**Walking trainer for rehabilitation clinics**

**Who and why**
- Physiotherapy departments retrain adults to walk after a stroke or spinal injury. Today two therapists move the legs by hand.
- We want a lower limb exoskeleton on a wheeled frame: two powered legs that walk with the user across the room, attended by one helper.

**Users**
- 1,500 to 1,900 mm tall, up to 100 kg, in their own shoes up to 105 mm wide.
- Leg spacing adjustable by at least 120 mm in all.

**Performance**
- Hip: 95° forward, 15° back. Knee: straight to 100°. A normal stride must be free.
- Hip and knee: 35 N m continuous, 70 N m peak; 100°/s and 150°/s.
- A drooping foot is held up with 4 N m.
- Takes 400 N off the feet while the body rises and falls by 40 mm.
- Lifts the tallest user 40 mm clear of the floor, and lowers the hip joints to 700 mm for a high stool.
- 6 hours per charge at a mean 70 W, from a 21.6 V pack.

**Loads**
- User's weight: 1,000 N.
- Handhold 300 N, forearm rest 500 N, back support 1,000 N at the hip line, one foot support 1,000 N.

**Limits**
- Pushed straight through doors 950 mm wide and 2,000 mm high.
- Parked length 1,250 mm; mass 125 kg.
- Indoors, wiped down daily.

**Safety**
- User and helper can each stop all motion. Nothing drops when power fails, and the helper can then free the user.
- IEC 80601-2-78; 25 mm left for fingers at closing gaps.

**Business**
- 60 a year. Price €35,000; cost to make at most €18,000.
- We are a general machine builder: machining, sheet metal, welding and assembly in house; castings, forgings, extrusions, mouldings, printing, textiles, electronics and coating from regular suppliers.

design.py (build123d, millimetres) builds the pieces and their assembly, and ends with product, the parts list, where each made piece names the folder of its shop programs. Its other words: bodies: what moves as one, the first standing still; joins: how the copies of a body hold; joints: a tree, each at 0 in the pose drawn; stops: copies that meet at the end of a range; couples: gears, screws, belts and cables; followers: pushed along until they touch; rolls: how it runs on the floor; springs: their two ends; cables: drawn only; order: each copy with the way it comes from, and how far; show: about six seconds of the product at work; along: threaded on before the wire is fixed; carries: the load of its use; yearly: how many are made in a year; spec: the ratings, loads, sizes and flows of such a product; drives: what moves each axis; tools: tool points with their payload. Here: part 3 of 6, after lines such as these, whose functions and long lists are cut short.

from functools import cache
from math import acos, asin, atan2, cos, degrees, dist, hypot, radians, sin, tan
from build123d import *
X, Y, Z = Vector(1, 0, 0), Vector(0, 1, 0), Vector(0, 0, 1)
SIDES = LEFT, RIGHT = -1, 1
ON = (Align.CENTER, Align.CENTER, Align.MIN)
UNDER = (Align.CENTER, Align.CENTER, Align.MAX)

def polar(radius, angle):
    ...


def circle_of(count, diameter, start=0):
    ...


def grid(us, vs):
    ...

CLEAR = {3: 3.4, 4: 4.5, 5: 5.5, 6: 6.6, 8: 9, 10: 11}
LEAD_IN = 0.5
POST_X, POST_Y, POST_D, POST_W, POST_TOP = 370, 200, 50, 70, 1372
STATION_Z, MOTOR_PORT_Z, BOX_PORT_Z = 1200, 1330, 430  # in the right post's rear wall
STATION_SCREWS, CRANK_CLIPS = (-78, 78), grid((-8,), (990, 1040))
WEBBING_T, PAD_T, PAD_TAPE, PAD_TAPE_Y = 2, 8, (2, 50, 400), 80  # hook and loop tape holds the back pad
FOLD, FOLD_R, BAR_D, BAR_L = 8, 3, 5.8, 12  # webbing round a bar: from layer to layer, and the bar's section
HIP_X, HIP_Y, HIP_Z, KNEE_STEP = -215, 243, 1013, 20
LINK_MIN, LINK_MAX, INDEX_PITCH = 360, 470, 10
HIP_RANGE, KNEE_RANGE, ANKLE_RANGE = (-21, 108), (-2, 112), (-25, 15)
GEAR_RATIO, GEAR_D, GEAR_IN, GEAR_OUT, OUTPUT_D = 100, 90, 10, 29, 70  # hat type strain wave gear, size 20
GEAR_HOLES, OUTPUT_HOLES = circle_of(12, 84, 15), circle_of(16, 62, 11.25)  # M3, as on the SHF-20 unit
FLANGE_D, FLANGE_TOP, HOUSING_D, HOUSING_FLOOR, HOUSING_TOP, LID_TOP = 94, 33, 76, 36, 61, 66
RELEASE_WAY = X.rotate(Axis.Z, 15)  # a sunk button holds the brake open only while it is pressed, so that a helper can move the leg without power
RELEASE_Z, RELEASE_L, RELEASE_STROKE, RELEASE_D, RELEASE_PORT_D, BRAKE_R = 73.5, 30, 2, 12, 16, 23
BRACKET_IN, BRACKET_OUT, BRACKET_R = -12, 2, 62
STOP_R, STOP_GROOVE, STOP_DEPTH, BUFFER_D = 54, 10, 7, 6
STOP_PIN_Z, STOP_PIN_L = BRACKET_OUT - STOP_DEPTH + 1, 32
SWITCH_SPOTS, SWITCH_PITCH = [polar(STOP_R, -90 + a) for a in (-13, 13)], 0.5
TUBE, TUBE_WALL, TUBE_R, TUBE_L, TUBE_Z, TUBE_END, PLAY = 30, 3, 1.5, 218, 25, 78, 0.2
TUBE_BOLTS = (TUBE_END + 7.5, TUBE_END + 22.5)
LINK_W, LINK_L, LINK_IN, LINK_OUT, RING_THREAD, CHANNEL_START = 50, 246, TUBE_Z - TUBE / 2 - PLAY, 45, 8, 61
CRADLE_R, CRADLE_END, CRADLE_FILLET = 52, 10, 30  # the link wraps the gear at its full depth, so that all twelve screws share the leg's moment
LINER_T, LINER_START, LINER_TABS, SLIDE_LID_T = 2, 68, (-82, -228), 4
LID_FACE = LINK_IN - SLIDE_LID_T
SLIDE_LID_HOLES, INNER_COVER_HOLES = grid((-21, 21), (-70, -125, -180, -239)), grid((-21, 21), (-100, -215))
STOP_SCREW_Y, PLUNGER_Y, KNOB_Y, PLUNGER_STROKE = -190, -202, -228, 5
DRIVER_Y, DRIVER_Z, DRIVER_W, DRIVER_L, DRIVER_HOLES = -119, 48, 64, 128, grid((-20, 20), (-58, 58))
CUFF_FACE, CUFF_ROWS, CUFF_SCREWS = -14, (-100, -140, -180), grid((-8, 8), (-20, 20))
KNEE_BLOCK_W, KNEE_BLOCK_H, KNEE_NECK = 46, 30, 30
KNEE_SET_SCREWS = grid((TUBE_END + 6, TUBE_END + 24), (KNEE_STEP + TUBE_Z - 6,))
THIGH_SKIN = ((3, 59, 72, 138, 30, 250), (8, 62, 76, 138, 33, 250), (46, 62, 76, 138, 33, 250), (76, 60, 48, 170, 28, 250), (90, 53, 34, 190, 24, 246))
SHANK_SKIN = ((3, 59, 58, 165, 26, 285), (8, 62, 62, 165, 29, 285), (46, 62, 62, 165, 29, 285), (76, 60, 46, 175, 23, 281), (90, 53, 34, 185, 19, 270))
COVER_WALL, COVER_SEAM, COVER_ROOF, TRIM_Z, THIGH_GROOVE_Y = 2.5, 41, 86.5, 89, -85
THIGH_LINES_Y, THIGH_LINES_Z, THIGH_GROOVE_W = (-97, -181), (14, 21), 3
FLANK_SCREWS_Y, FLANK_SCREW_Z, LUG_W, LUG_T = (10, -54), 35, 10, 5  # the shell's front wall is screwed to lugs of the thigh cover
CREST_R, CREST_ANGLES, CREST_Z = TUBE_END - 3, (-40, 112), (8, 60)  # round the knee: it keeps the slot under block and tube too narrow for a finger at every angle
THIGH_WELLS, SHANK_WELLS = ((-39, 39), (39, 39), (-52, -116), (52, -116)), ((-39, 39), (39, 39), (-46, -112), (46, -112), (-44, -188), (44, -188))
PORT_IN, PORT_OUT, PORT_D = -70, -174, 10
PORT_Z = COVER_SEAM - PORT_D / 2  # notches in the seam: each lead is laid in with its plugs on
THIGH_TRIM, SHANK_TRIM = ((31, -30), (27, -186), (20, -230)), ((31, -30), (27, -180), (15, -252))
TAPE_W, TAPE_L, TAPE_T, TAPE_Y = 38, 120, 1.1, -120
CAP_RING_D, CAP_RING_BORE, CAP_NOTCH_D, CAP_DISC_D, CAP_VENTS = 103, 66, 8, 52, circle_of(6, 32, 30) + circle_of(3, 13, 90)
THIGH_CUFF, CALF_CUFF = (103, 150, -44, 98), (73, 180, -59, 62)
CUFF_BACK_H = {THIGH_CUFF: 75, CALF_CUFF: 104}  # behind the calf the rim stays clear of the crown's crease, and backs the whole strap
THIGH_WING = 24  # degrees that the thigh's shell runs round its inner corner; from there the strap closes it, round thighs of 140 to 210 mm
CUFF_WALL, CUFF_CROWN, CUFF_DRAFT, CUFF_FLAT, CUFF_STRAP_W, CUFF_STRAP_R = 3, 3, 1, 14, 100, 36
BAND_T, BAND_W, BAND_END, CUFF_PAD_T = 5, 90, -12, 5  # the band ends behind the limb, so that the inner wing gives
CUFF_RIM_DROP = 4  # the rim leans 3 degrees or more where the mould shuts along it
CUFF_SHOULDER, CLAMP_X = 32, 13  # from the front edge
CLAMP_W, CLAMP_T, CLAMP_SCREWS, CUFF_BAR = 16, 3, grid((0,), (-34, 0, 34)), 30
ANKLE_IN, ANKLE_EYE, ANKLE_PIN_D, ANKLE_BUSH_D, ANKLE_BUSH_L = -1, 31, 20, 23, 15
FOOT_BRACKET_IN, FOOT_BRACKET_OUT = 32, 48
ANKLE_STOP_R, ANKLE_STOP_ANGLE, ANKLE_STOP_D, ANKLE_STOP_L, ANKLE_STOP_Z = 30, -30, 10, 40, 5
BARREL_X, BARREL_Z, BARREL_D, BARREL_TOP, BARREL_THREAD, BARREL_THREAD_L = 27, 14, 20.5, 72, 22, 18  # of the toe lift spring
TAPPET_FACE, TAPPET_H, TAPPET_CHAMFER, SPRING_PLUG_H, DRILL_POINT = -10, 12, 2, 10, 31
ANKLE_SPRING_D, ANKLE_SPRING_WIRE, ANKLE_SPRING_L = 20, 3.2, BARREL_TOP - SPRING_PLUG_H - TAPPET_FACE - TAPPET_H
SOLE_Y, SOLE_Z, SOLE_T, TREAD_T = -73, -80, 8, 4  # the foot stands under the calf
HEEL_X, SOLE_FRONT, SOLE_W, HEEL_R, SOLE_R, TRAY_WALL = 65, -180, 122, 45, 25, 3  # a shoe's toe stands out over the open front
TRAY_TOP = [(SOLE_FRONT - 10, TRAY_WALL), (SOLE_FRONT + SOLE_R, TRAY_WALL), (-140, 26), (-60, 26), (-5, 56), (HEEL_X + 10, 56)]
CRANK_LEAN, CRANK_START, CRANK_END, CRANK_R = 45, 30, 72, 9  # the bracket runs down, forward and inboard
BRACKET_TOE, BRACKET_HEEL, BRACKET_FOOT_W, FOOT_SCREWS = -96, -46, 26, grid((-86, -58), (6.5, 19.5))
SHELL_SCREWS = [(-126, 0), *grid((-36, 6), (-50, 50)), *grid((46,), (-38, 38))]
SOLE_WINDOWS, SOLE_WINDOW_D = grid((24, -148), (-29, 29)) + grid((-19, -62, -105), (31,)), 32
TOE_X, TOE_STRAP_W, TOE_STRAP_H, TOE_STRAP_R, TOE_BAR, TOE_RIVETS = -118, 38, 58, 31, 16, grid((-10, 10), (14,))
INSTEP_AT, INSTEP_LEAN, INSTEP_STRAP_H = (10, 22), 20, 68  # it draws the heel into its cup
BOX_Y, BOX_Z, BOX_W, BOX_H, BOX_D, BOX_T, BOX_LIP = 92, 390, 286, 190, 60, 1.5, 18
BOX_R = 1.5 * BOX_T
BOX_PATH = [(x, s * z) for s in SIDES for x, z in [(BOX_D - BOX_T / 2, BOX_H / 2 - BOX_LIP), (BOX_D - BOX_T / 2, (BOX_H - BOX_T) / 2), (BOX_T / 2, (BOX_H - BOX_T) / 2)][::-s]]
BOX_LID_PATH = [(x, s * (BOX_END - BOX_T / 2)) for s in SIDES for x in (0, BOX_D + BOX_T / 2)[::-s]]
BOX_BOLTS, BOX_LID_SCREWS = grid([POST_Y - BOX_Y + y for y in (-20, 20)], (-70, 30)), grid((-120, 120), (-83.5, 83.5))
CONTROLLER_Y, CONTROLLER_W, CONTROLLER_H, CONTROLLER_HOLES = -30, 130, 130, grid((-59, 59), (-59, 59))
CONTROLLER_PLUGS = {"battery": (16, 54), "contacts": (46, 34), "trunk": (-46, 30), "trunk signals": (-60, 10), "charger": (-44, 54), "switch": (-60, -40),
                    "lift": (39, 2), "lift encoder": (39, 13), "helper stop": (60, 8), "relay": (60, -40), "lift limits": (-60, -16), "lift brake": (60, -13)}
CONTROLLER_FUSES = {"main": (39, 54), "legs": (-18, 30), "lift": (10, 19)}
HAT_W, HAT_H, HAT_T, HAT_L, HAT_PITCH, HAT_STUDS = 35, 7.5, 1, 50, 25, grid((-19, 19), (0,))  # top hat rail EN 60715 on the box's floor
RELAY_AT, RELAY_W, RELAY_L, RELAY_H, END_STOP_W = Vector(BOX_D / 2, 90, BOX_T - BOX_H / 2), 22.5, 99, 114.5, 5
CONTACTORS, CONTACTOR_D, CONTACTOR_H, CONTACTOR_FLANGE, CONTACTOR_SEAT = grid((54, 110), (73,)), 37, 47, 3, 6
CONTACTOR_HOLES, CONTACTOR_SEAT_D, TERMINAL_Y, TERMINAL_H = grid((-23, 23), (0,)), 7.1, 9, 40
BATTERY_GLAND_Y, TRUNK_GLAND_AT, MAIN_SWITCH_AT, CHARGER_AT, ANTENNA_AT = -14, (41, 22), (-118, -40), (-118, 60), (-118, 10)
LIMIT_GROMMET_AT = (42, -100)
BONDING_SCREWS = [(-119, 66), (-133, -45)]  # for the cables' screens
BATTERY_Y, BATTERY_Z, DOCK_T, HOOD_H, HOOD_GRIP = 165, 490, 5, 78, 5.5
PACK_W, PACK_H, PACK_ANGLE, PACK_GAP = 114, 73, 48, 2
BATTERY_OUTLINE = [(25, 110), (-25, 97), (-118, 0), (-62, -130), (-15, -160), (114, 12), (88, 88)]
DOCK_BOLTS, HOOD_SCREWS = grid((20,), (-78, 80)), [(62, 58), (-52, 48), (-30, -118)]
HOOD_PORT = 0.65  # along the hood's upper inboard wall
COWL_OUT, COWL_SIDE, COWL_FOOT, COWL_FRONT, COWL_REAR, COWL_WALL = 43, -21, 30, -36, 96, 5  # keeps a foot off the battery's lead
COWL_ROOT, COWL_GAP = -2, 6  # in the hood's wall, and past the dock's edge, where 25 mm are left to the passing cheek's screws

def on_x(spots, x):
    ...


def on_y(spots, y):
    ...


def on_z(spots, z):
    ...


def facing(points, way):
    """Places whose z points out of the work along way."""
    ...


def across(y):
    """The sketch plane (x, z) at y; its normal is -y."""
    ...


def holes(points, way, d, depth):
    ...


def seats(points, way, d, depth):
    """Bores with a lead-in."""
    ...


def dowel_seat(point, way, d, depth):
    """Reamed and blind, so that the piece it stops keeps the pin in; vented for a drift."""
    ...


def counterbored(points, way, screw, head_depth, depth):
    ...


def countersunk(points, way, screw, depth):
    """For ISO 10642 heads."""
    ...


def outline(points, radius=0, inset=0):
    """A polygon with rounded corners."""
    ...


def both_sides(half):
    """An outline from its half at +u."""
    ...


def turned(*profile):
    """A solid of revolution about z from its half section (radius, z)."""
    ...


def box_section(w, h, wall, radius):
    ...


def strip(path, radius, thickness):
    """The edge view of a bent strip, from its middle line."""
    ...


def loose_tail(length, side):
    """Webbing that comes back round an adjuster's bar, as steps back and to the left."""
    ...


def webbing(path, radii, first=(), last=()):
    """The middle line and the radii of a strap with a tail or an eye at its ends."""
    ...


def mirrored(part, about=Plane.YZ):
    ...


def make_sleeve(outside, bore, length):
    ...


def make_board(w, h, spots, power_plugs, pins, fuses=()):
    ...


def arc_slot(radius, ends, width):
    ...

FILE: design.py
# ---------------------------------------------------------------- Link and length slide

CHANNEL_W = TUBE + 2 * (LINER_T + PLAY)
INDEX_HOLES = [length + PLUNGER_Y for length in range(LINK_MIN, LINK_MAX + 1, INDEX_PITCH)]
SCALE_TICKS = [length - THIGH_SKIN[0][-1] for length in range(LINK_MIN, LINK_MAX + 1, INDEX_PITCH)]
STOP_SLOT_W, TICK_X, TICK_L, TICK_DEPTH = 5.5, 8.5, 7, 0.3
STOP_SLOT = (LINK_MIN + STOP_SCREW_Y + 0.25, LINK_MAX + STOP_SCREW_Y - 0.25)
DRIVER_SCREWS = [(x, DRIVER_Y + y) for x, y in DRIVER_HOLES]


@cache
def make_link_arm():
    with BuildPart() as arm:
        with BuildSketch(Plane.XY.offset(LINK_IN)) as side:
            with Locations((0, FLANGE_D / 2 - CRADLE_R)):
                Circle(CRADLE_R)
            Rectangle(LINK_W, LINK_L, align=(Align.CENTER, Align.MAX))
            fillet(side.vertices().group_by(Axis.Y)[1], CRADLE_FILLET)
        extrude(amount=LINK_OUT - LINK_IN)
        with BuildSketch(Plane.XY.offset(LINK_IN)):  # room for the gear, open above for the key of the wave generator's set screw
            Circle(FLANGE_D / 2 + 0.5)
            with Locations((0, CRADLE_END)):
                Rectangle(120, 100, align=(Align.CENTER, Align.MIN))
        extrude(amount=FLANGE_TOP - LINK_IN, mode=Mode.SUBTRACT)
        seats([(0, 0, FLANGE_TOP)], -Z, HOUSING_D, LINK_OUT - FLANGE_TOP)
        holes(on_z(GEAR_HOLES, LINK_OUT), Z, 3, LINK_OUT - FLANGE_TOP)
        holes(on_z(GEAR_HOLES, LINK_OUT), Z, 4, LINK_OUT - FLANGE_TOP - RING_THREAD)
        with BuildSketch(Plane.XY.offset(LINK_IN)):  # channel of the length slide
            with Locations((0, -CHANNEL_START)):
                RectangleRounded(CHANNEL_W, LINK_L, 5.5, align=(Align.CENTER, Align.MAX))
        extrude(amount=TUBE + 2 * PLAY, mode=Mode.SUBTRACT)
        with Locations(*on_z(DRIVER_SCREWS, LINK_OUT)):
            Cylinder(3.5, DRIVER_Z - LINK_OUT, align=ON)
        holes(on_z(DRIVER_SCREWS, DRIVER_Z), Z, 3, 9)
        holes(on_z(SLIDE_LID_HOLES + INNER_COVER_HOLES, LINK_IN), -Z, 4, 12)
        dowel_seat((0, -STOP_R, LINK_IN), -Z, 8, STOP_PIN_Z + STOP_PIN_L - LINK_IN)
        holes(on_z(SWITCH_SPOTS, LINK_IN), -Z, 5, 12)
        holes(on_z(SWITCH_SPOTS, LINK_OUT), Z, 6, LINK_OUT - LINK_IN - 10)
        holes([(0, STOP_SCREW_Y, LINK_OUT)], Z, 5, 6)
        holes([(LINK_W / 2, y, TUBE_Z) for y in (PLUNGER_Y, KNOB_Y)], X, 8, LINK_W)
    return arm.part


@cache
def make_slide_lid():
    with BuildPart() as lid:
        extrude(Plane.XY.offset(LID_FACE) * outline(both_sides([(LINK_W / 2 + 2, -LINK_L), (LINK_W / 2 + 2, -CHANNEL_START - 2)]), 3), SLIDE_LID_T)
        extrude(Plane.XY.offset(CUFF_FACE) * outline(both_sides([(15, CUFF_ROWS[-1] - 8), (15, CUFF_ROWS[0] + 8)]), 6), LID_FACE - CUFF_FACE)
        countersunk(on_z(SLIDE_LID_HOLES, LID_FACE), -Z, 4, SLIDE_LID_T)
        holes(on_z(INNER_COVER_HOLES + grid([s * (CHANNEL_W - LINER_T) / 2 for s in SIDES], LINER_TABS), LID_FACE), -Z, CLEAR[4], SLIDE_LID_T)
        holes(on_z(grid((-8, 8), CUFF_ROWS), CUFF_FACE), -Z, 5, 15)
    return lid.part


@cache
def make_liner():
    with BuildPart() as liner:
        with BuildSketch(Plane.YZ):
            Polygon((-LINK_L, -TUBE / 2), (-LINER_START, -TUBE / 2), (-LINER_START, TUBE / 2), (-LINK_L, TUBE / 2), align=None)
            with Locations(*[(y, -TUBE / 2) for y in LINER_TABS]):
                Rectangle(3.9, 7)
            with Locations((PLUNGER_Y, 0), (KNOB_Y, 0)):
                Circle(4.5, mode=Mode.SUBTRACT)
        extrude(amount=LINER_T / 2, both=True)
    return liner.part


@cache
def make_link_tube():
    """From the axis of the joint below it."""
    with BuildPart() as tube:
        extrude(across(TUBE_END) * box_section(TUBE, TUBE, TUBE_WALL, TUBE_R), -TUBE_L)
        holes([(0, y, TUBE / 2) for y in TUBE_BOLTS], Z, CLEAR[6], TUBE)
        holes([(TUBE / 2, y, 0) for y in INDEX_HOLES], X, 5.5, TUBE)
        with BuildSketch(Plane.XY.offset(TUBE / 2)):
            with Locations((0, sum(STOP_SLOT) / 2)):
                SlotCenterToCenter(STOP_SLOT[1] - STOP_SLOT[0], STOP_SLOT_W, rotation=90)
        extrude(amount=-TUBE_WALL, mode=Mode.SUBTRACT)
        with BuildSketch(Plane.XY.offset(TUBE / 2)):
            with Locations(*[(TICK_X, y) for y in SCALE_TICKS]):
                SlotOverall(TICK_L, 1)
        extrude(amount=-TICK_DEPTH, mode=Mode.SUBTRACT)
    return tube.part


PLUG = TUBE - 2 * TUBE_WALL - 0.3


@cache
def make_crush_plug():
    with BuildPart() as plug:
        with BuildSketch():
            with Locations((0, TUBE_END + KNEE_BLOCK_H / 2)):
                RectangleRounded(PLUG, KNEE_BLOCK_H, 2)
        extrude(amount=PLUG / 2, both=True)
        holes([(0, y, PLUG / 2) for y in TUBE_BOLTS], Z, CLEAR[6], PLUG)
    return plug.part


@cache
def make_plunger_body():
    with BuildPart() as body:
        add(turned((2.53, -7.5), (4, -7.5), (4, 0), (5.5, 0), (5.5, 36), (2.53, 36), (2.53, 8 + PLUNGER_STROKE), (4, 8 + PLUNGER_STROKE), (4, 5), (2.53, 5)))
        with Locations((0, 6.5, 33), (0, -6.5, 33)):
            Box(12, 4, 6, mode=Mode.SUBTRACT)
    return body.part


@cache
def make_plunger_pin():
    return turned((0, -14), (2, -14), (2.5, -13.5), (2.5, 5), (3.9, 5), (3.9, 8), (2.5, 8), (2.5, 36.5), (5.5, 36.5), (5.5, 42), (8, 45), (8, 48), (6, 50), (0, 50))


@cache
def make_clamp_knob():
    """From its tip."""
    with BuildPart() as knob:
        add(turned((0, 0), (3.4, 0), (4, 0.6), (4, 34), (6, 34), (7, 40), (15, 41), (15, 49), (12, 52), (0, 52)))
        holes(on_z(circle_of(5, 36), 52), Z, 12, 13)
    return knob.part


@cache
def make_knee_block():
    """Sets the knee inboard of the thigh's tube."""
    tube = KNEE_STEP + TUBE_Z - TUBE / 2
    with BuildPart() as block:
        with BuildSketch(Plane.XY.offset(BRACKET_IN + 2)):
            with Locations((0, TUBE_END + KNEE_BLOCK_H / 2)):
                RectangleRounded(KNEE_BLOCK_W, KNEE_BLOCK_H, 3)
        extrude(amount=tube + 18 - BRACKET_IN)
        with Locations((0, TUBE_END, tube)):
            Box(TUBE + 2 * PLAY, 100, TUBE, align=ON, mode=Mode.SUBTRACT)
        with Locations((0, TUBE_END, BRACKET_OUT)):
            Box(KNEE_NECK, 100, TUBE, align=UNDER, mode=Mode.SUBTRACT)
        holes([(0, y, tube) for y in TUBE_BOLTS], Z, CLEAR[6], tube)
        holes(on_x(KNEE_SET_SCREWS, KNEE_BLOCK_W / 2), X, 6, KNEE_BLOCK_W / 2)  # set screws take up the tube's play
    return block.part


# ---------------------------------------------------------------- Leg covers


def flank_start(r, half, at):
    """Where a cover's flank leaves the round of its joint."""
    return polar(r, degrees(atan2(-at, half) + acos(r / hypot(half, at))))


def cover_section(z, r, half, at, tip, length, inset=0):
    x, y = flank_start(r, half, at)
    with BuildSketch(Plane.XY.offset(z), mode=Mode.PRIVATE) as section:
        with BuildLine():
            ThreePointArc((x, y), (0, r), (-x, y))
            Polyline((-x, y), (-half, -at), (-tip, -length), (tip, -length), (half, -at), (x, y))
        make_face()
        fillet(section.vertices().group_by(Axis.Y)[1], 45)
        fillet(section.vertices().group_by(Axis.Y)[0], 8)
        if inset:
            offset(amount=-inset)
    return section.sketch


@cache
def make_cover(skin, wells):
    """Both shells of a link as one hollow body."""
    room = [(LID_FACE, *skin[0][1:], 1), (9, *skin[1][1:], COVER_WALL), (45, *skin[2][1:], COVER_WALL), (74.5, *skin[3][1:], COVER_WALL), (COVER_ROOF, *skin[4][1:], 1)]
    with BuildPart() as hollow:
        loft([cover_section(*row) for row in room], ruled=True)
        holes(on_z(wells, COVER_ROOF), Z, 12, COVER_ROOF)
    with BuildPart() as cover:
        loft([cover_section(*row) for row in skin], ruled=True)
        add(hollow.part, mode=Mode.SUBTRACT)
        with Locations((0, -skin[0][-1], LINK_IN - 0.5)):
            Box(TUBE + 2, 12, TUBE + 5, align=ON, mode=Mode.SUBTRACT)
    if skin != THIGH_SKIN:
        return cover.part
    with BuildPart() as groove:  # seam across the thigh, and lines along its front
        with Locations((0, THIGH_GROOVE_Y, 10)):
            Box(200, THIGH_GROOVE_W, 76, align=ON)
        with Locations(*[(-60, sum(THIGH_LINES_Y) / 2, z) for z in THIGH_LINES_Z]):
            Box(60, THIGH_LINES_Y[0] - THIGH_LINES_Y[1], 1.5)
        loft([cover_section(*row, 0.8) for row in skin], ruled=True, mode=Mode.SUBTRACT)
    with BuildPart() as grooved:
        add(cover.part)
        add(groove.part, mode=Mode.SUBTRACT)
    return grooved.part


def cable_port(skin, y):
    """The point at y on a left cover's rear flank, and the way out there."""
    _, r, half, at, tip, length = skin[1]
    a, b = (Vector(flank_start(r, half, at)), Vector(half, -at)) if y > -at else (Vector(half, -at), Vector(tip, -length))
    return a + (b - a) * ((y - a.Y) / (b.Y - a.Y)) + Z * PORT_Z, Z.cross(b - a).normalized()


def make_outer_cover(skin, wells):
    top = skin[-1][0]
    with BuildPart() as cover:
        add(make_cover(skin, wells))
        split(bisect_by=Plane.XY.offset(COVER_SEAM))
        holes(on_z(wells, top), Z, 7.6, top - COVER_SEAM - 3)
        holes(on_z(wells, top), Z, 4, top)
        with BuildSketch(Plane.XY.offset(TRIM_Z)):  # recesses that locate ring, disc and the trim's tape
            Circle(CAP_RING_D / 2 + 0.3)
            with Locations((0, TAPE_Y)):
                Rectangle(TAPE_W + 1, TAPE_L + 1)
            Circle(CAP_RING_BORE / 2 - 0.5, mode=Mode.SUBTRACT)
            Circle(CAP_DISC_D / 2 + 0.3)
        extrude(amount=2, mode=Mode.SUBTRACT)
        holes(on_z(CAP_VENTS[:6], top), Z, 4, top - COVER_ROOF)
        holes([RELEASE_WAY * (BRACKET_R + 2) + Z * RELEASE_Z], RELEASE_WAY, RELEASE_PORT_D, 15)
    return cover.part


def make_inner_cover(skin, wells, knob_side, ports):
    with BuildPart() as cover:
        add(make_cover(skin, wells))
        split(bisect_by=Plane.XY.offset(COVER_SEAM), keep=Keep.BOTTOM)
        holes(on_z(wells, COVER_SEAM), Z, 2.8, 13)
        with BuildSketch():
            Circle(OUTPUT_D / 2 + 1)
            with Locations((0, -STOP_R)):
                Circle(4.5)
            with Locations(*SWITCH_SPOTS):
                Circle(3)
            with Locations(*INNER_COVER_HOLES):
                Circle(CLEAR[4] / 2 + 0.25)
            add(outline(both_sides([(15.5, CUFF_ROWS[-1] - 8.5), (15.5, CUFF_ROWS[0] + 8.5)]), 6))
        extrude(amount=LID_FACE + 1, mode=Mode.SUBTRACT)
        holes([(80, PLUNGER_Y, TUBE_Z)], X, 12.5, 50)
        holes([(knob_side * 80, KNOB_Y, TUBE_Z)], knob_side * X, 9.5, 50)
        for y in ports:
            point, way = cable_port(skin, y)
            with BuildSketch(Plane(point + way + Z * PORT_D / 2, x_dir=Z, z_dir=way)):
                SlotCenterToCenter(PORT_D, PORT_D)
            extrude(amount=-COVER_WALL - 2, mode=Mode.SUBTRACT)
    return cover.part


def flank_screws(side):
    """Places on the thigh's front flank, or with side 1 on its rear one."""
    r, places = THIGH_SKIN[1][1], []
    for y in FLANK_SCREWS_Y:
        way = X.rotate(Axis.Z, degrees(asin(y / r)))
        point, way = (way * r, way) if y > 0 else cable_port(THIGH_SKIN, y)
        places.append(Plane((side * point.X, y, FLANK_SCREW_Z), x_dir=Z, z_dir=(side * way.X, way.Y, 0)))
    return places


@cache
def make_thigh_cover():
    """It serves both legs, and so has lugs on both flanks."""
    with BuildPart() as cover:
        add(make_outer_cover(THIGH_SKIN, THIGH_WELLS))
        with Locations(*[place.offset(-COVER_WALL - 0.4) for s in SIDES for place in flank_screws(s)]):
            with Locations((-LUG_W / 2, 0, 0)):
                Box(16, LUG_W, LUG_T, align=(Align.MIN, Align.CENTER, Align.MAX))
            with Locations((COVER_SEAM - FLANK_SCREW_Z, 0, 0)):
                Box(5, LUG_W, 1.5, align=(Align.MIN, Align.CENTER, Align.MIN))
            Cylinder(2.3 / 2, LUG_T, align=UNDER, mode=Mode.SUBTRACT)
    return cover.part


@cache
def make_shank_cover():
    return make_outer_cover(SHANK_SKIN, SHANK_WELLS)


@cache
def make_left_thigh_shell():
    with BuildPart() as shell:
        add(make_inner_cover(THIGH_SKIN, THIGH_WELLS, 1, (PORT_IN, PORT_OUT)))
        with Locations(*flank_screws(-1)):
            Cylinder(CLEAR[3] / 2, COVER_WALL + 1, align=UNDER, mode=Mode.SUBTRACT)
    return shell.part


def make_right_thigh_shell():
    return mirrored(make_left_thigh_shell())


def crest_section(z, inset, skin):
    """A sector round the knee, less the cover drawn in by skin."""
    first, last = CREST_ANGLES
    with BuildSketch(Plane.XY.offset(z), mode=Mode.PRIVATE) as section:
        Circle(CREST_R - inset)
        add(outline([(0, 0), *[polar(2 * CREST_R, a) for a in (first, (first + last) / 2, last)]], inset=inset), mode=Mode.INTERSECT)
        fillet(section.vertices().sort_by(Axis.Y)[-1], 5 - inset)
        add(cover_section(0, *SHANK_SKIN[1][1:], skin), mode=Mode.SUBTRACT)
    return section.sketch


@cache
def make_left_shank_shell():
    foot, top = CREST_Z
    with BuildPart() as crest:
        extrude(crest_section(foot, 0, 1), COVER_SEAM - foot, dir=Z)
        extrude(crest_section(COVER_SEAM, 0, -0.3), top - COVER_SEAM, dir=Z)
        extrude(crest_section(foot + COVER_WALL, COVER_WALL, 2), top - foot - 2 * COVER_WALL, dir=Z, mode=Mode.SUBTRACT)
    with BuildPart() as shell:
        add(make_inner_cover(SHANK_SKIN, SHANK_WELLS, -1, (PORT_IN,)))
        add(crest.part)
    return shell.part


def make_right_shank_shell():
    return mirrored(make_left_shank_shell())


def make_trim(half):
    """Its point lies at the front."""
    with BuildPart() as trim:
        with BuildSketch() as face:
            add(outline([point for point in both_sides(half) if point != half[-1]]))
            Circle(CAP_RING_D / 2 + 0.3, mode=Mode.SUBTRACT)
            fillet(face.vertices(), 1)
        extrude(amount=2)
    return trim.part


@cache
def make_thigh_trim():
    return make_trim(THIGH_TRIM)


@cache
def make_shank_trim():
    return make_trim(SHANK_TRIM)


@cache
def make_trim_tape():
    with BuildPart() as tape:
        Box(TAPE_W, TAPE_L, TAPE_T, align=ON)
    return tape.part


@cache
def make_cap_ring():
    a, b = CAP_RING_BORE / 2, CAP_RING_D / 2
    with BuildPart() as cap:
        add(turned((a, 0), (b, 0), (b, 3.5), (b - 2.5, 6), (a + 3, 6), (a, 3)))
        holes([(*polar(b - 6.5, 125), 6)], Z, 4, 6)
        holes([(0, -a - 7.5, 6)], Z, CAP_NOTCH_D, 6)
    return cap.part


@cache
def make_cap_disc():
    with BuildPart() as disc:
        add(turned((0, 0), (CAP_DISC_D / 2, 0), (CAP_DISC_D / 2, 3.5), (CAP_DISC_D / 2 - 1.5, 5), (0, 5)))
        holes(on_z(CAP_VENTS[:6], 5), Z, 9, 5)
        holes(on_z(CAP_VENTS[6:], 5), Z, 6, 5)
    return disc.part

# ---------------------------------------------------------------- Cuffs
# From midway between the cheeks, in line with the screws; they open to the front.


def cuff_cheeks(cuff):
    """The outer faces of the cheeks; the first lies on the slide lid."""
    return [Rot(X=turn) * Pos(0, 0, cuff[0]) * Rot(Y=CUFF_DRAFT) for turn in (0, 180)]


def cuff_path(cuff, start, turn, inset):
    """Along one cheek from x = start to turn, across, and back along the other."""
    half = [(x, cuff[0] - x * tan(radians(CUFF_DRAFT)) - inset / cos(radians(CUFF_DRAFT))) for x in (start, turn)]
    return half + [(x, -z) for x, z in reversed(half)]


def cuff_section(cuff, y, inset):
    _, _, front, back = cuff
    with BuildSketch(across(y), mode=Mode.PRIVATE) as section:
        add(outline(cuff_path(cuff, front - 10, back - inset, inset)))
        fillet(section.vertices().group_by(Axis.X)[-1], back - CUFF_FLAT - inset)
    return section.sketch


def cuff_body(cuff, inset):
    """All that lies within the crowned wall."""
    rim, belt = cuff[1] / 2 + 5, CUFF_STRAP_W / 2 + 2
    with BuildPart(mode=Mode.PRIVATE) as body:
        loft([cuff_section(cuff, y, inset + CUFF_CROWN * (abs(y) > belt)) for y in (-rim, -belt, belt, rim)], ruled=True)
    return body.part


def cuff_side_view(cuff):
    _, height, front, back = cuff
    half = [(front, CUFF_STRAP_W / 2 + 5), (front + CUFF_SHOULDER, height / 2), (back - 46, height / 2 - CUFF_RIM_DROP), (back + 4, CUFF_BACK_H[cuff] / 2)]
    return half + [(x, -y) for x, y in reversed(half)]


def cuff_clamps(cuff):
    """Where the straps are clamped to the shell: on the outer cheek and on the back."""
    return [cuff_cheeks(cuff)[0] * Pos(cuff[2] + CLAMP_X, 0, 0), Pos(cuff[3], 0, 0) * Rot(Y=90)]


def cuff_screws(cuff):
    return [cuff_cheeks(cuff)[0] * place for place in facing(on_z(CUFF_SCREWS, -CUFF_WALL - BAND_T), -Z)]


def cuff_corner(cuff):
    """The centre (x, z) and the radius of the shell's inner rear corner."""
    r = cuff[3] - CUFF_FLAT
    return cuff_path(cuff, CUFF_FLAT, cuff[3], r)[-1], r


def make_cuff_blank(cuff):
    with BuildPart() as blank:
        add(cuff_body(cuff, 0))
        add(cuff_body(cuff, CUFF_WALL), mode=Mode.SUBTRACT)
        extrude(outline(cuff_side_view(cuff), 8), 2 * cuff[0], both=True, mode=Mode.INTERSECT)
        if cuff == THIGH_CUFF:
            (x, z), r = cuff_corner(cuff)
            u, v = polar(2 * r, -THIGH_WING)
            extrude(Plane.XZ * outline([(x, z), (x + u, z + v), (x + u, z - 2 * r), (x - r, z - 2 * r), (x - r, z)]), cuff[1], both=True, mode=Mode.SUBTRACT)
    return blank.part


def clamp_holes(cuff, d):
    with Locations(*cuff_clamps(cuff)), Locations(*CLAMP_SCREWS):
        Cylinder(d / 2, 2 * (CUFF_WALL + BAND_T), mode=Mode.SUBTRACT)


def make_cuff(cuff):
    with BuildPart() as shell:
        add(make_cuff_blank(cuff))
        with Locations(*cuff_screws(cuff)):
            Cylinder(CLEAR[5] / 2, 24, mode=Mode.SUBTRACT)
        clamp_holes(cuff, CLEAR[4])
    return shell.part


def cuff_band_path(cuff):
    _, _, front, back = cuff
    inset = CUFF_WALL + BAND_T / 2
    return [*cuff_path(cuff, front + 3, back - inset, inset)[:2], (back - inset, BAND_END)], back - CUFF_FLAT - inset + 0.3


def make_cuff_band(cuff):
    """Carries the drive's force from the slide lid to the limb and to both straps."""
    with BuildPart() as band:
        extrude(Plane.XZ * strip(*cuff_band_path(cuff), BAND_T), BAND_W / 2, both=True)
        for screw in cuff_screws(cuff):
            countersunk([screw.position], Plane(screw).z_dir, 5, BAND_T)
        clamp_holes(cuff, 4)
    return band.part


def cuff_pad_path(cuff):
    """It covers the band's edges, and in the calf's cuff goes on along the wing."""
    _, _, front, back = cuff
    inset = CUFF_WALL + BAND_T + CUFF_PAD_T / 2
    path, r = cuff_path(cuff, front, back - inset, inset)[:2], back - CUFF_FLAT - inset + 0.3
    if cuff == THIGH_CUFF:
        return [*path, (back - inset, -46)], [r]
    return path + cuff_path(cuff, front, back - inset, inset - BAND_T)[2:], [r, r + BAND_T]


def make_cuff_pad(cuff):
    with BuildPart() as pad:
        extrude(Plane.XZ * strip(*cuff_pad_path(cuff), CUFF_PAD_T), CUFF_STRAP_W / 2, both=True)
        with Locations(*cuff_screws(cuff)):  # for the key
            Cylinder(3, CUFF_PAD_T, align=ON, mode=Mode.SUBTRACT)
    return pad.part


# The outer strap and its tongue are drawn from the clamp on the outer cheek, the buckle from its own middle.
STRAP_FRONT, STRAP_MIDDLE = -CLAMP_X - CUFF_STRAP_R - 7, -CALF_CUFF[0]
CUFF_STRAP_PATH = webbing([(CLAMP_W / 2 + 2, WEBBING_T / 2), (STRAP_FRONT, WEBBING_T / 2), *[(STRAP_FRONT - x, STRAP_MIDDLE + CUFF_BAR - FOLD / 2) for x in (0, FOLD)],
                           (STRAP_FRONT - FOLD, WEBBING_T / 2 + FOLD), (-CLAMP_W / 2 - 2, WEBBING_T / 2 + FOLD)], [CUFF_STRAP_R, FOLD_R, FOLD_R, CUFF_STRAP_R + FOLD])
TONGUE_FRONT = STRAP_FRONT + (WEBBING_T + CUFF_PAD_T) / 2
CUFF_TONGUE_PATH = [(-CLAMP_X - 2, -CUFF_PAD_T / 2), (TONGUE_FRONT, -CUFF_PAD_T / 2), (TONGUE_FRONT, STRAP_MIDDLE - 36)], CUFF_STRAP_R - (WEBBING_T + CUFF_PAD_T) / 2


def inner_strap_path(cuff):
    """From the clamp on the back, round the limb's inner side, to the buckle."""
    back, ((x, z), r) = cuff[3] + WEBBING_T / 2, cuff_corner(cuff)
    r += WEBBING_T / 2
    bar = (cuff_clamps(cuff)[0] * Pos(STRAP_FRONT, 0, STRAP_MIDDLE - CUFF_BAR + FOLD / 2)).position
    if cuff == THIGH_CUFF:
        edge = Vector(x, z) + Vector(polar(r, -THIGH_WING)) + Vector(polar(14, -THIGH_WING - 90))
        side, radii = [(back, z - r * tan(radians(THIGH_WING / 2))), (edge.X, edge.Y), (bar.X, edge.Y)], [r, 16]
    else:
        side, radii = cuff_path(cuff, bar.X, back, -WEBBING_T / 2)[2:], [r]
    side[-1] = (bar.X - (bar.Z - side[-1][1]) * tan(radians(CUFF_DRAFT)), side[-1][1])
    return webbing([(back, CLAMP_W / 2 + 2), *side, (bar.X, bar.Z)], [*radii, CUFF_STRAP_R], last=loose_tail(40, 1))


def make_inner_strap(cuff):
    with BuildPart() as strap:
        extrude(Plane.XZ * strip(*inner_strap_path(cuff), WEBBING_T), CUFF_STRAP_W / 2, both=True)
        clamp_holes(cuff, 4.1)
    return strap.part


@cache
def make_cuff_strap():
    with BuildPart() as strap:
        extrude(Plane.XZ * strip(*CUFF_STRAP_PATH, WEBBING_T), CUFF_STRAP_W / 2, both=True)
        holes(on_z(CLAMP_SCREWS, WEBBING_T), Z, 4.1, WEBBING_T)
    return strap.part


@cache
def make_cuff_tongue():
    with BuildPart() as tongue:
        extrude(Plane.XZ * strip(*CUFF_TONGUE_PATH, CUFF_PAD_T), CUFF_STRAP_W / 2, both=True)
    return tongue.part


@cache
def make_strap_clamp():
    with BuildPart() as clamp:
        with BuildSketch():
            RectangleRounded(CLAMP_W, CUFF_STRAP_W, 4)
        extrude(amount=CLAMP_T)
        holes(on_z(CLAMP_SCREWS, CLAMP_T), Z, CLEAR[4], CLAMP_T)
    return clamp.part


@cache
def make_thigh_cuff():
    return make_cuff(THIGH_CUFF)


@cache
def make_calf_cuff():
    return make_cuff(CALF_CUFF)


@cache
def make_thigh_band():
    return make_cuff_band(THIGH_CUFF)


@cache
def make_calf_band():
    return make_cuff_band(CALF_CUFF)


@cache
def make_thigh_pad():
    return make_cuff_pad(THIGH_CUFF)


@cache
def make_calf_pad():
    return make_cuff_pad(CALF_CUFF)


@cache
def make_thigh_strap():
    return make_inner_strap(THIGH_CUFF)


@cache
def make_calf_strap():
    return make_inner_strap(CALF_CUFF)


@cache
def make_cuff_buckle():
    with BuildPart() as buckle:
        loft([Plane.YZ.offset(-x) * outline(both_sides([(48, -38), (64, -24), (64, 24), (48, 38)]), 6, inset) for x, inset in ((0, 0), (4, 0), (12, 9))], ruled=True)
        with BuildSketch(Plane.YZ.offset(-12)):  # release button
            SlotOverall(38, 20, rotation=90)
        extrude(amount=1.5, mode=Mode.SUBTRACT)
        with Locations(*[(0, 0, s * (CUFF_BAR + 4.5)) for s in SIDES]):
            Box(30, CUFF_STRAP_W + 1, 20, mode=Mode.SUBTRACT)
        with Locations(*[((WEBBING_T - FOLD) / 2, 0, s * CUFF_BAR) for s in SIDES]):  # the adjusters' bars
            Cylinder(BAR_D / 2, CUFF_STRAP_W + 2, rotation=(90, 0, 0))
    return buckle.part


# ---------------------------------------------------------------- Ankle and foot

ANKLE_STOP = polar(ANKLE_STOP_R, ANKLE_STOP_ANGLE)
BARREL_SEAT, BARREL_TIP = (TAPPET_FACE + (TAPPET_CHAMFER - r) * tan(radians(DRILL_POINT)) for r in (0, BARREL_D / 2))


@cache
def make_left_ankle_block():
    slack, r = degrees(0.5 / ANKLE_STOP_R), BARREL_D / 2
    ends = (ANKLE_STOP_ANGLE - ANKLE_RANGE[1] + slack, ANKLE_STOP_ANGLE - ANKLE_RANGE[0] - slack)
    with BuildPart() as block:
        with BuildSketch(Plane.XY.offset(ANKLE_IN)) as side:
            add(outline([(-TUBE / 2, BARREL_TOP), (-TUBE / 2, 30), (-20, 14), (-20, -20), (18, -35), (42, -30), (42, BARREL_TOP)]))
            fillet(side.vertices().filter_by(lambda corner: corner.Y < 40), 16)
        extrude(amount=ANKLE_EYE - ANKLE_IN)
        with BuildSketch(Plane.XY.offset(ANKLE_EYE)):  # shoulder for the tube
            with Locations((0, TUBE_END)):
                Rectangle(TUBE, 20, align=(Align.CENTER, Align.MAX))
        extrude(amount=TUBE_Z - PLUG / 2 - ANKLE_EYE)
        extrude(Plane.XY.offset(TUBE_Z) * outline(both_sides([(PLUG / 2, TUBE_END - 22), (PLUG / 2, TUBE_END + KNEE_BLOCK_H)]), 2), PLUG / 2, both=True)
        with BuildSketch(Plane.XY.offset(ANKLE_IN)):  # reliefs where the tube seats
            with Locations(*[(s * (PLUG / 2 + 7), TUBE_END) for s in SIDES]):
                Circle(7)
        extrude(amount=2 * TUBE, mode=Mode.SUBTRACT)
        holes([(0, y, TUBE_Z + PLUG / 2) for y in TUBE_BOLTS], Z, 6, PLUG)
        for z, way in ((ANKLE_IN, -Z), (ANKLE_EYE, Z)):
            seats([(0, 0, z)], way, ANKLE_BUSH_D, ANKLE_EYE - ANKLE_IN)
        extrude(Plane.XY.offset(ANKLE_EYE) * arc_slot(ANKLE_STOP_R, ends, ANKLE_STOP_D + 1), ANKLE_EYE - ANKLE_STOP_Z + 1, dir=-Z, mode=Mode.SUBTRACT)
        with Locations(*facing([(BARREL_X, 0, BARREL_Z)], Y)):  # the tappet rests on the drill's point when the foot is level
            add(turned((0, BARREL_TIP), (r, BARREL_SEAT), (r, BARREL_TOP), (0, BARREL_TOP)), mode=Mode.SUBTRACT)
        holes([(BARREL_X, BARREL_TOP, BARREL_Z)], Y, BARREL_THREAD, BARREL_THREAD_L)  # M22 x 1.5
    return block.part


def make_right_ankle_block():
    return mirrored(make_left_ankle_block())


BRACKET_FOOT_IN = SOLE_Z + SOLE_W / 2 + 1
FOOT_SCREW_SPOTS = [(x, SOLE_Y, BRACKET_FOOT_IN + z) for x, z in FOOT_SCREWS]


def crank_edge_view():
    """Of the foot bracket: x along its arm, and z."""
    inner = [(50, FOOT_BRACKET_IN), (-CRANK_START, FOOT_BRACKET_IN), (-CRANK_END, BRACKET_FOOT_IN), (-140, BRACKET_FOOT_IN)]
    outer = [(-140, BRACKET_FOOT_IN + BRACKET_FOOT_W), (-CRANK_END - 2, BRACKET_FOOT_IN + BRACKET_FOOT_W), (-CRANK_START - 8, FOOT_BRACKET_OUT), (50, FOOT_BRACKET_OUT)]
    with BuildSketch(mode=Mode.PRIVATE) as edge:
        add(outline(inner + outer))
        fillet(edge.vertices().filter_by_position(Axis.X, -100, 0), CRANK_R)
    return edge.sketch


@cache
def make_left_foot_bracket():
    """Drawn from the ankle, then turned so that its arm lies along x."""
    with BuildPart() as bracket:
        with BuildSketch(Plane.XY.offset(BRACKET_FOOT_IN)) as side:
            add(outline([(BRACKET_TOE, SOLE_Y + 16), (BRACKET_TOE, SOLE_Y), (BRACKET_HEEL, SOLE_Y), (0, -27), (47, -27), (20, 22), (-10, 22)]))
            fillet(side.vertices().filter_by_position(Axis.X, -20, 50), 13)
        extrude(amount=FOOT_BRACKET_OUT - BRACKET_FOOT_IN)
        extrude(Rot(Z=CRANK_LEAN) * (Plane.XZ * crank_edge_view()), 60, both=True, mode=Mode.INTERSECT)
        seats([(0, 0, FOOT_BRACKET_OUT)], Z, ANKLE_PIN_D, TUBE)
        dowel_seat((*ANKLE_STOP, FOOT_BRACKET_IN), -Z, ANKLE_STOP_D, ANKLE_STOP_Z + ANKLE_STOP_L - FOOT_BRACKET_IN)
        holes(FOOT_SCREW_SPOTS, -Y, 6, 16)
    with BuildPart() as along:
        add(bracket.part, rotation=(0, 0, -CRANK_LEAN))
    return along.part


def make_right_foot_bracket():
    return mirrored(make_left_foot_bracket())


ANKLE_PIN_END = ANKLE_IN - 1.2


@cache
def make_ankle_pin():
    run, tight, top = ANKLE_PIN_D / 2 - 0.01, ANKLE_PIN_D / 2 + 0.025, FOOT_BRACKET_OUT
    with BuildPart() as pin:
        add(turned((0, ANKLE_PIN_END), (run - LEAD_IN, ANKLE_PIN_END), (run, ANKLE_PIN_END + LEAD_IN), (run, FOOT_BRACKET_IN), (tight, FOOT_BRACKET_IN + LEAD_IN), (tight, top), (14, top), (14, top + 2), (12.5, top + 3.5), (0, top + 3.5)))
        holes([(0, 0, ANKLE_PIN_END)], -Z, 8, 20)
        holes([(0, 0, top + 3.5)], Z, 8, 1.5)
    return pin.part


@cache
def make_ankle_tappet():
    """The spring presses it on the bracket's pin, behind the ankle, and so lifts the toe."""
    r, seat = BARREL_D / 2 - 0.1, BARREL_D / 2 - TAPPET_CHAMFER
    return turned((0, 0), (seat, 0), (r, (r - seat) * tan(radians(DRILL_POINT))), (r, TAPPET_H - LEAD_IN), (r - LEAD_IN, TAPPET_H), (0, TAPPET_H))


def make_ankle_spring():
    """Holds 5 N m with the foot level, and 7.5 N m with its plug turned in by 4 mm."""
    return make_sleeve(ANKLE_SPRING_D, ANKLE_SPRING_D - 2 * ANKLE_SPRING_WIRE, ANKLE_SPRING_L)


# The sole's pieces lie flat, with z up and the bracket at -y; the shell and its straps are drawn from the top of the foot plate.
SOLE_SCREWS = [(x, SOLE_Z - z) for x, _, z in FOOT_SCREW_SPOTS]
FOOT_STRAPS = [Pos(TOE_X, 0, 0), Pos(INSTEP_AT[0], 0, INSTEP_AT[1]) * Rot(Y=-INSTEP_LEAN)]
FOOT_RIVETS = [strap * place for strap in FOOT_STRAPS for s in SIDES for place in facing(on_y(TOE_RIVETS, s * SOLE_W / 2), s * Y)]


def sole_outline(inset=0):
    with BuildSketch(mode=Mode.PRIVATE) as sole:
        add(outline([(HEEL_X, -SOLE_W / 2), (HEEL_X, SOLE_W / 2), (SOLE_FRONT, SOLE_W / 2), (SOLE_FRONT, -SOLE_W / 2)], inset=inset))
        fillet(sole.vertices().group_by(Axis.X)[-1], HEEL_R - inset)
        fillet(sole.vertices().group_by(Axis.X)[0], SOLE_R - inset)
    return sole.sketch


@cache
def make_foot_plate():
    edge, half = SOLE_Z - BRACKET_FOOT_IN - BRACKET_FOOT_W - 2, (BRACKET_HEEL - BRACKET_TOE) / 2
    with BuildPart() as plate:
        with BuildSketch():
            add(sole_outline())
            with Locations((BRACKET_TOE + half, 0)):
                add(outline(both_sides([(half, edge), (half + 55, 0)]), 4))
        extrude(amount=SOLE_T / 2, both=True)
        holes(on_z(SOLE_WINDOWS, SOLE_T / 2), Z, SOLE_WINDOW_D, SOLE_T)
        holes(on_z(SOLE_SCREWS, SOLE_T / 2), Z, CLEAR[6], SOLE_T)
        holes(on_z(SHELL_SCREWS, SOLE_T / 2), Z, 4, SOLE_T)
    return plate.part


@cache
def make_tread():
    with BuildPart() as tread:
        extrude(sole_outline(), TREAD_T)
    return tread.part


@cache
def make_foot_shell():
    with BuildPart() as shell:
        extrude(sole_outline(), 60)
        extrude(Plane.XY.offset(TRAY_WALL) * sole_outline(TRAY_WALL), 60, mode=Mode.SUBTRACT)
        extrude(Plane.XZ * outline([*TRAY_TOP, (TRAY_TOP[-1][0], 90), (TRAY_TOP[0][0], 90)], 8), SOLE_W, both=True, mode=Mode.SUBTRACT)
        countersunk(on_z(SHELL_SCREWS, TRAY_WALL), Z, 4, TRAY_WALL)
        with Locations(*FOOT_RIVETS):
            Cylinder(4.1 / 2, TRAY_WALL, align=UNDER, mode=Mode.SUBTRACT)
    return shell.part


def foot_strap_path(height):
    """One half, drawn tight: from the shell's wall round the buckle's bar, and its tail."""
    wall, bar = (SOLE_W + WEBBING_T) / 2, TOE_BAR - FOLD / 2
    return ([(wall, 1), (wall, height), (bar, height), (bar, height + FOLD), (wall + FOLD, height + FOLD), (wall + FOLD, height - TOE_STRAP_R - 3)],
            [TOE_STRAP_R, FOLD_R, FOLD_R, TOE_STRAP_R + FOLD])


def make_foot_strap(height):
    with BuildPart() as strap:
        extrude(Plane.YZ * strip(*foot_strap_path(height), WEBBING_T), TOE_STRAP_W / 2, both=True)
        holes(on_y(TOE_RIVETS, SOLE_W), Y, 4.1, SOLE_W)
    return strap.part


@cache
def make_toe_strap():
    return make_foot_strap(TOE_STRAP_H)


@cache
def make_instep_strap():
    return make_foot_strap(INSTEP_STRAP_H)


@cache
def make_toe_buckle():
    """From the middle of the strap under it."""
    with BuildPart() as buckle:
        with BuildSketch():
            RectangleRounded(TOE_STRAP_W + 8, 2 * TOE_BAR + 10, 3)
            with Locations(*[(0, s * (TOE_BAR + 3)) for s in SIDES]):
                Rectangle(TOE_STRAP_W + 1, 17, mode=Mode.SUBTRACT)
        extrude(amount=FOLD)
        with Locations(*[(0, s * TOE_BAR, FOLD / 2) for s in SIDES]):  # the adjusters' bars
            Cylinder(BAR_D / 2, TOE_STRAP_W + 2, rotation=(0, 90, 0))
        extrude(Plane.XZ * outline([(19, 2), (19, 9), (-8, 13), (-40, 30), (-44, 25), (-19, 8), (-19, 2)], 2), 10, both=True)  # lever
    return buckle.part


# ---------------------------------------------------------------- Control box and battery
# The box is drawn from the middle of its front face.

CONTROLLER_SCREWS = [(CONTROLLER_Y + y, z) for y, z in CONTROLLER_HOLES]
CONTACTOR_SCREWS = [(y + u, z + v) for y, z in CONTACTORS for u, v in CONTACTOR_HOLES]
HAT_FOOT = [(HAT_W / 2, HAT_H), (HAT_W / 2, HAT_H - HAT_T), (HAT_W / 2 - 0.7, HAT_H - HAT_T), (HAT_W / 2 + 1, 1)]  # half of a foot that snaps over the rail


def make_control_box():
    with BuildPart() as box:
        extrude(Plane.XZ * strip(BOX_PATH, BOX_R, BOX_T), BOX_W / 2, both=True)
        holes(on_x(BOX_BOLTS, 0), -X, CLEAR[6], BOX_T)
        holes(on_x(CONTROLLER_SCREWS, 0), -X, 4.2, BOX_T)
        holes(on_x(CONTACTOR_SCREWS, 0), -X, CONTACTOR_SEAT_D, BOX_T)
        holes([RELAY_AT + stud for stud in HAT_STUDS], Z, 4, BOX_T)
        holes([(0, POST_Y - BOX_Y, BOX_PORT_Z - BOX_Z)], -X, 18, BOX_T)
        holes(on_x(BOX_LID_SCREWS, BOX_D) + on_x(BONDING_SCREWS, BOX_T), X, 5.4, BOX_T)
        holes([(BOX_D / 2, BATTERY_GLAND_Y, BOX_H / 2)], Z, 16.2, BOX_T)
        holes([(*LIMIT_GROMMET_AT, -BOX_H / 2)], -Z, 8, BOX_T)
        holes([(*TRUNK_GLAND_AT, -BOX_H / 2)], -Z, 20.2, BOX_T)
    return box.part


def make_box_lid():
    with BuildPart() as lid:
        extrude(strip(BOX_LID_PATH, BOX_R, BOX_T), BOX_H / 2, both=True)
        holes(on_x(BOX_LID_SCREWS, BOX_D), -X, CLEAR[4] + 0.5, BOX_T)
        holes(on_x([CHARGER_AT, ANTENNA_AT], BOX_D), -X, 8.2, BOX_T)
        with BuildSketch(Plane.YZ.offset(BOX_D)):
            with Locations(MAIN_SWITCH_AT):
                Rectangle(19.2, 12.9)
            with Locations((CONTROLLER_Y, 0)), GridLocations(14, 80, 7, 2):  # vents
                SlotOverall(36, 3, rotation=90)
        extrude(amount=BOX_T, mode=Mode.SUBTRACT)
    return lid.part


def make_controller_board():
    return make_board(CONTROLLER_W, CONTROLLER_H, CONTROLLER_HOLES, [CONTROLLER_PLUGS["contacts"]], 4, CONTROLLER_FUSES.values())


def make_relay_rail():
    web, lip = HAT_W / 2 - 4, HAT_H - HAT_T
    with BuildPart() as rail:
        extrude(Plane.YZ * outline(both_sides([(web, 0), (web, lip), (HAT_W / 2, lip), (HAT_W / 2, HAT_H), (web - HAT_T, HAT_H), (web - HAT_T, HAT_T)])), HAT_L / 2, both=True)
        with BuildSketch(), GridLocations(HAT_PITCH, 0, 2, 1):
            SlotOverall(18, 5.2)
        extrude(amount=HAT_T, mode=Mode.SUBTRACT)
    return rail.part


@cache
def make_clinch_stud():
    return turned((0, 0), (2, 0), (2, 9.5), (1.5, 10), (0, 10))


@cache
def make_stud_nut():
    with BuildPart() as nut:
        with BuildSketch():
            RegularPolygon(3.5, 6, major_radius=False)
            Circle(2, mode=Mode.SUBTRACT)
        extrude(amount=3.2)
        add(turned((2, 3.2), (3.3, 3.2), (2.8, 5), (2, 5)))
    return nut.part


def make_safety_relay():
    """From the rail's seat; its terminals lie on two steps at each side."""
    steps = [(RELAY_L / 2 - back, RELAY_H - down) for back, down in ((0, 36), (13.5, 36), (13.5, 18), (27, 18), (27, 0))]
    with BuildPart() as relay:
        extrude(Plane.YZ * outline(both_sides([*HAT_FOOT, (RELAY_L / 2, 1), *steps])), RELAY_W / 2, both=True)
    return relay.part


@cache
def make_relay_end_stop():
    with BuildPart() as stop:
        extrude(Plane.YZ * outline(both_sides([*HAT_FOOT, (24, 1), (24, 20), (15, 35)])), END_STOP_W / 2, both=True)
    return stop.part


@cache
def make_contactor():
    with BuildPart() as contactor:
        with BuildSketch():
            SlotCenterToCenter(dist(*CONTACTOR_HOLES), 9)
        extrude(amount=CONTACTOR_FLANGE)
        Cylinder(CONTACTOR_D / 2, TERMINAL_H - 2, align=ON)
        Box(2, CONTACTOR_D - 4, CONTACTOR_H, align=ON)  # barrier between the terminals
        with GridLocations(2 * TERMINAL_Y, 0, 2, 1):  # each with its screw and ring lugs
            Cylinder(4.5, TERMINAL_H + 5, align=ON)
        holes(on_z(CONTACTOR_HOLES, CONTACTOR_FLANGE), Z, CLEAR[4], CONTACTOR_FLANGE)
    return contactor.part


@cache
def make_clinch_nut():
    return turned((2, -0.9), (2.7, -0.9), (2.7, 0), (3.95, 0), (3.95, 2), (2, 2))


def make_gland(thread, cable):
    r = thread / 2
    with BuildPart() as gland:
        add(turned((0, -8), (r, -8), (r, 5.5), (r + 2.6, 5.5), (r + 2.6, 19), (r - 0.4, 25), (0, 25)))
        with BuildSketch():
            RegularPolygon(r + 1.5, 6, major_radius=False)
        extrude(amount=3.5)
        Hole(cable / 2 + 0.1)
    return gland.part


def make_panel_nut(thread):
    with BuildPart() as nut:
        with BuildSketch():
            RegularPolygon(thread / 2 + 2, 6, major_radius=False)
            Circle(thread / 2, mode=Mode.SUBTRACT)
        extrude(amount=4)
    return nut.part


def make_main_switch():
    with BuildPart() as switch:
        Box(21, 15, 2, align=ON)
        Box(19, 12.7, 11, align=UNDER)
        Box(7.8, 4.8, 17.1, align=UNDER)
        extrude(Plane.XZ * outline([(-8.3, 2), (8.3, 2), (8.3, 5.1), (-8.3, 3)]), 5, both=True)
    return switch.part


def make_charging_socket():
    return turned((0, -13), (3.25, -13), (3.25, -8), (4, -8), (4, 0), (5, 0), (5, 2), (2.75, 2), (2.75, -7), (0, -7))


def make_antenna():
    return turned((0, -8), (4, -8), (4, 0), (11, 0), (11, 4), (7, 12), (6, 28), (0, 30))


def make_helper_stop_button():
    """A control station: stop, reset, up and down."""
    with BuildPart() as station:
        with BuildSketch():
            RectangleRounded(44, 140, 5)
        extrude(amount=30)
        Box(20, 168, 3, align=ON)
        with Locations((0, 46, 30)):
            add(turned((0, 0), (14.5, 0), (14.5, 4), (9, 5), (9, 11), (19, 12), (19, 17), (12, 21), (0, 22)))
        with Locations(*on_z(grid((0,), (6, -22, -50)), 30)):
            Cylinder(10, 4, align=ON)
        holes([(0, 0, 0)], -Z, 18, 4)
        holes([(0, y, 3) for y in STATION_SCREWS], Z, CLEAR[4], 3)
    return station.part


# The battery's pieces lie in (y, z); their z runs rearward to the post, from the dock's front face.
HOOD_WALL_ENDS = Vector(BATTERY_OUTLINE[1]), Vector(BATTERY_OUTLINE[2])
HOOD_PORT_AT = HOOD_WALL_ENDS[0] + (HOOD_WALL_ENDS[1] - HOOD_WALL_ENDS[0]) * HOOD_PORT - Z * 20
HOOD_PORT_WAY = (HOOD_WALL_ENDS[1] - HOOD_WALL_ENDS[0]).cross(Z).normalized()
COWL_PLACE = Plane(HOOD_PORT_AT + Z * 20, x_dir=HOOD_PORT_WAY, z_dir=Z)  # x out of the hood's wall, y down along it


def make_battery_dock():
    with BuildPart() as dock:
        extrude(outline(BATTERY_OUTLINE, 16), DOCK_T)
        holes(on_z(DOCK_BOLTS, 0), -Z, CLEAR[6], DOCK_T)
        holes(on_z(HOOD_SCREWS, 0), -Z, 4, DOCK_T)
    return dock.part


def make_battery_hood():
    with BuildPart() as hollow:
        loft([Plane.XY.offset(-z) * outline(BATTERY_OUTLINE, 13, inset) for z, inset in ((0, 3), (HOOD_H - 19, 3), (HOOD_H - 3, 12))], ruled=True)
        holes(on_z(HOOD_SCREWS, 0), Z, 13, HOOD_H)
    with BuildPart() as hood:
        loft([Plane.XY.offset(-z) * outline(BATTERY_OUTLINE, 16, inset) for z, inset in ((0, 0), (HOOD_H - 18, 0), (HOOD_H, 10))], ruled=True)
        for root, start, end in ((COWL_ROOT, COWL_FRONT, 0), (COWL_GAP, 0, COWL_REAR)):  # cowl over the lead, open below and to the rear
            extrude(COWL_PLACE.offset(start) * outline([(root, COWL_SIDE), (COWL_OUT, COWL_SIDE), (COWL_OUT, COWL_FOOT), (COWL_OUT - COWL_WALL, COWL_FOOT),
                                                        (COWL_OUT - COWL_WALL, COWL_SIDE + COWL_WALL), (root, COWL_SIDE + COWL_WALL)]), end - start)
        extrude(COWL_PLACE.offset(COWL_FRONT) * outline([(COWL_ROOT, COWL_SIDE), (COWL_OUT, COWL_SIDE), (COWL_OUT, COWL_FOOT), (COWL_ROOT, COWL_FOOT)]), COWL_WALL)
        add(hollow.part, mode=Mode.SUBTRACT)
        with BuildSketch(Plane.XY.offset(3 - HOOD_H)):  # nest for the battery
            RectangleRounded(PACK_W + 5, PACK_W + 5, 11.5, rotation=PACK_ANGLE)
            RectangleRounded(PACK_W + 1, PACK_W + 1, 9.5, rotation=PACK_ANGLE, mode=Mode.SUBTRACT)
        extrude(amount=42)
        counterbored(on_z(HOOD_SCREWS, -HOOD_H), -Z, 4, HOOD_H - HOOD_GRIP, HOOD_H)
        holes([HOOD_PORT_AT + HOOD_PORT_WAY], HOOD_PORT_WAY, 11, 5)
    return hood.part


def make_battery():
    with BuildPart() as pack:
        with BuildSketch():
            RectangleRounded(PACK_W, PACK_W, 9, rotation=PACK_ANGLE)
        extrude(amount=-PACK_H)
    return pack.part


def make_battery_pad():
    """The hood squeezes it by a third."""
    with BuildPart() as pad:
        with BuildSketch():
            RectangleRounded(80, 80, 9, rotation=PACK_ANGLE)
        extrude(amount=-1.5 * PACK_GAP)
    return pad.part
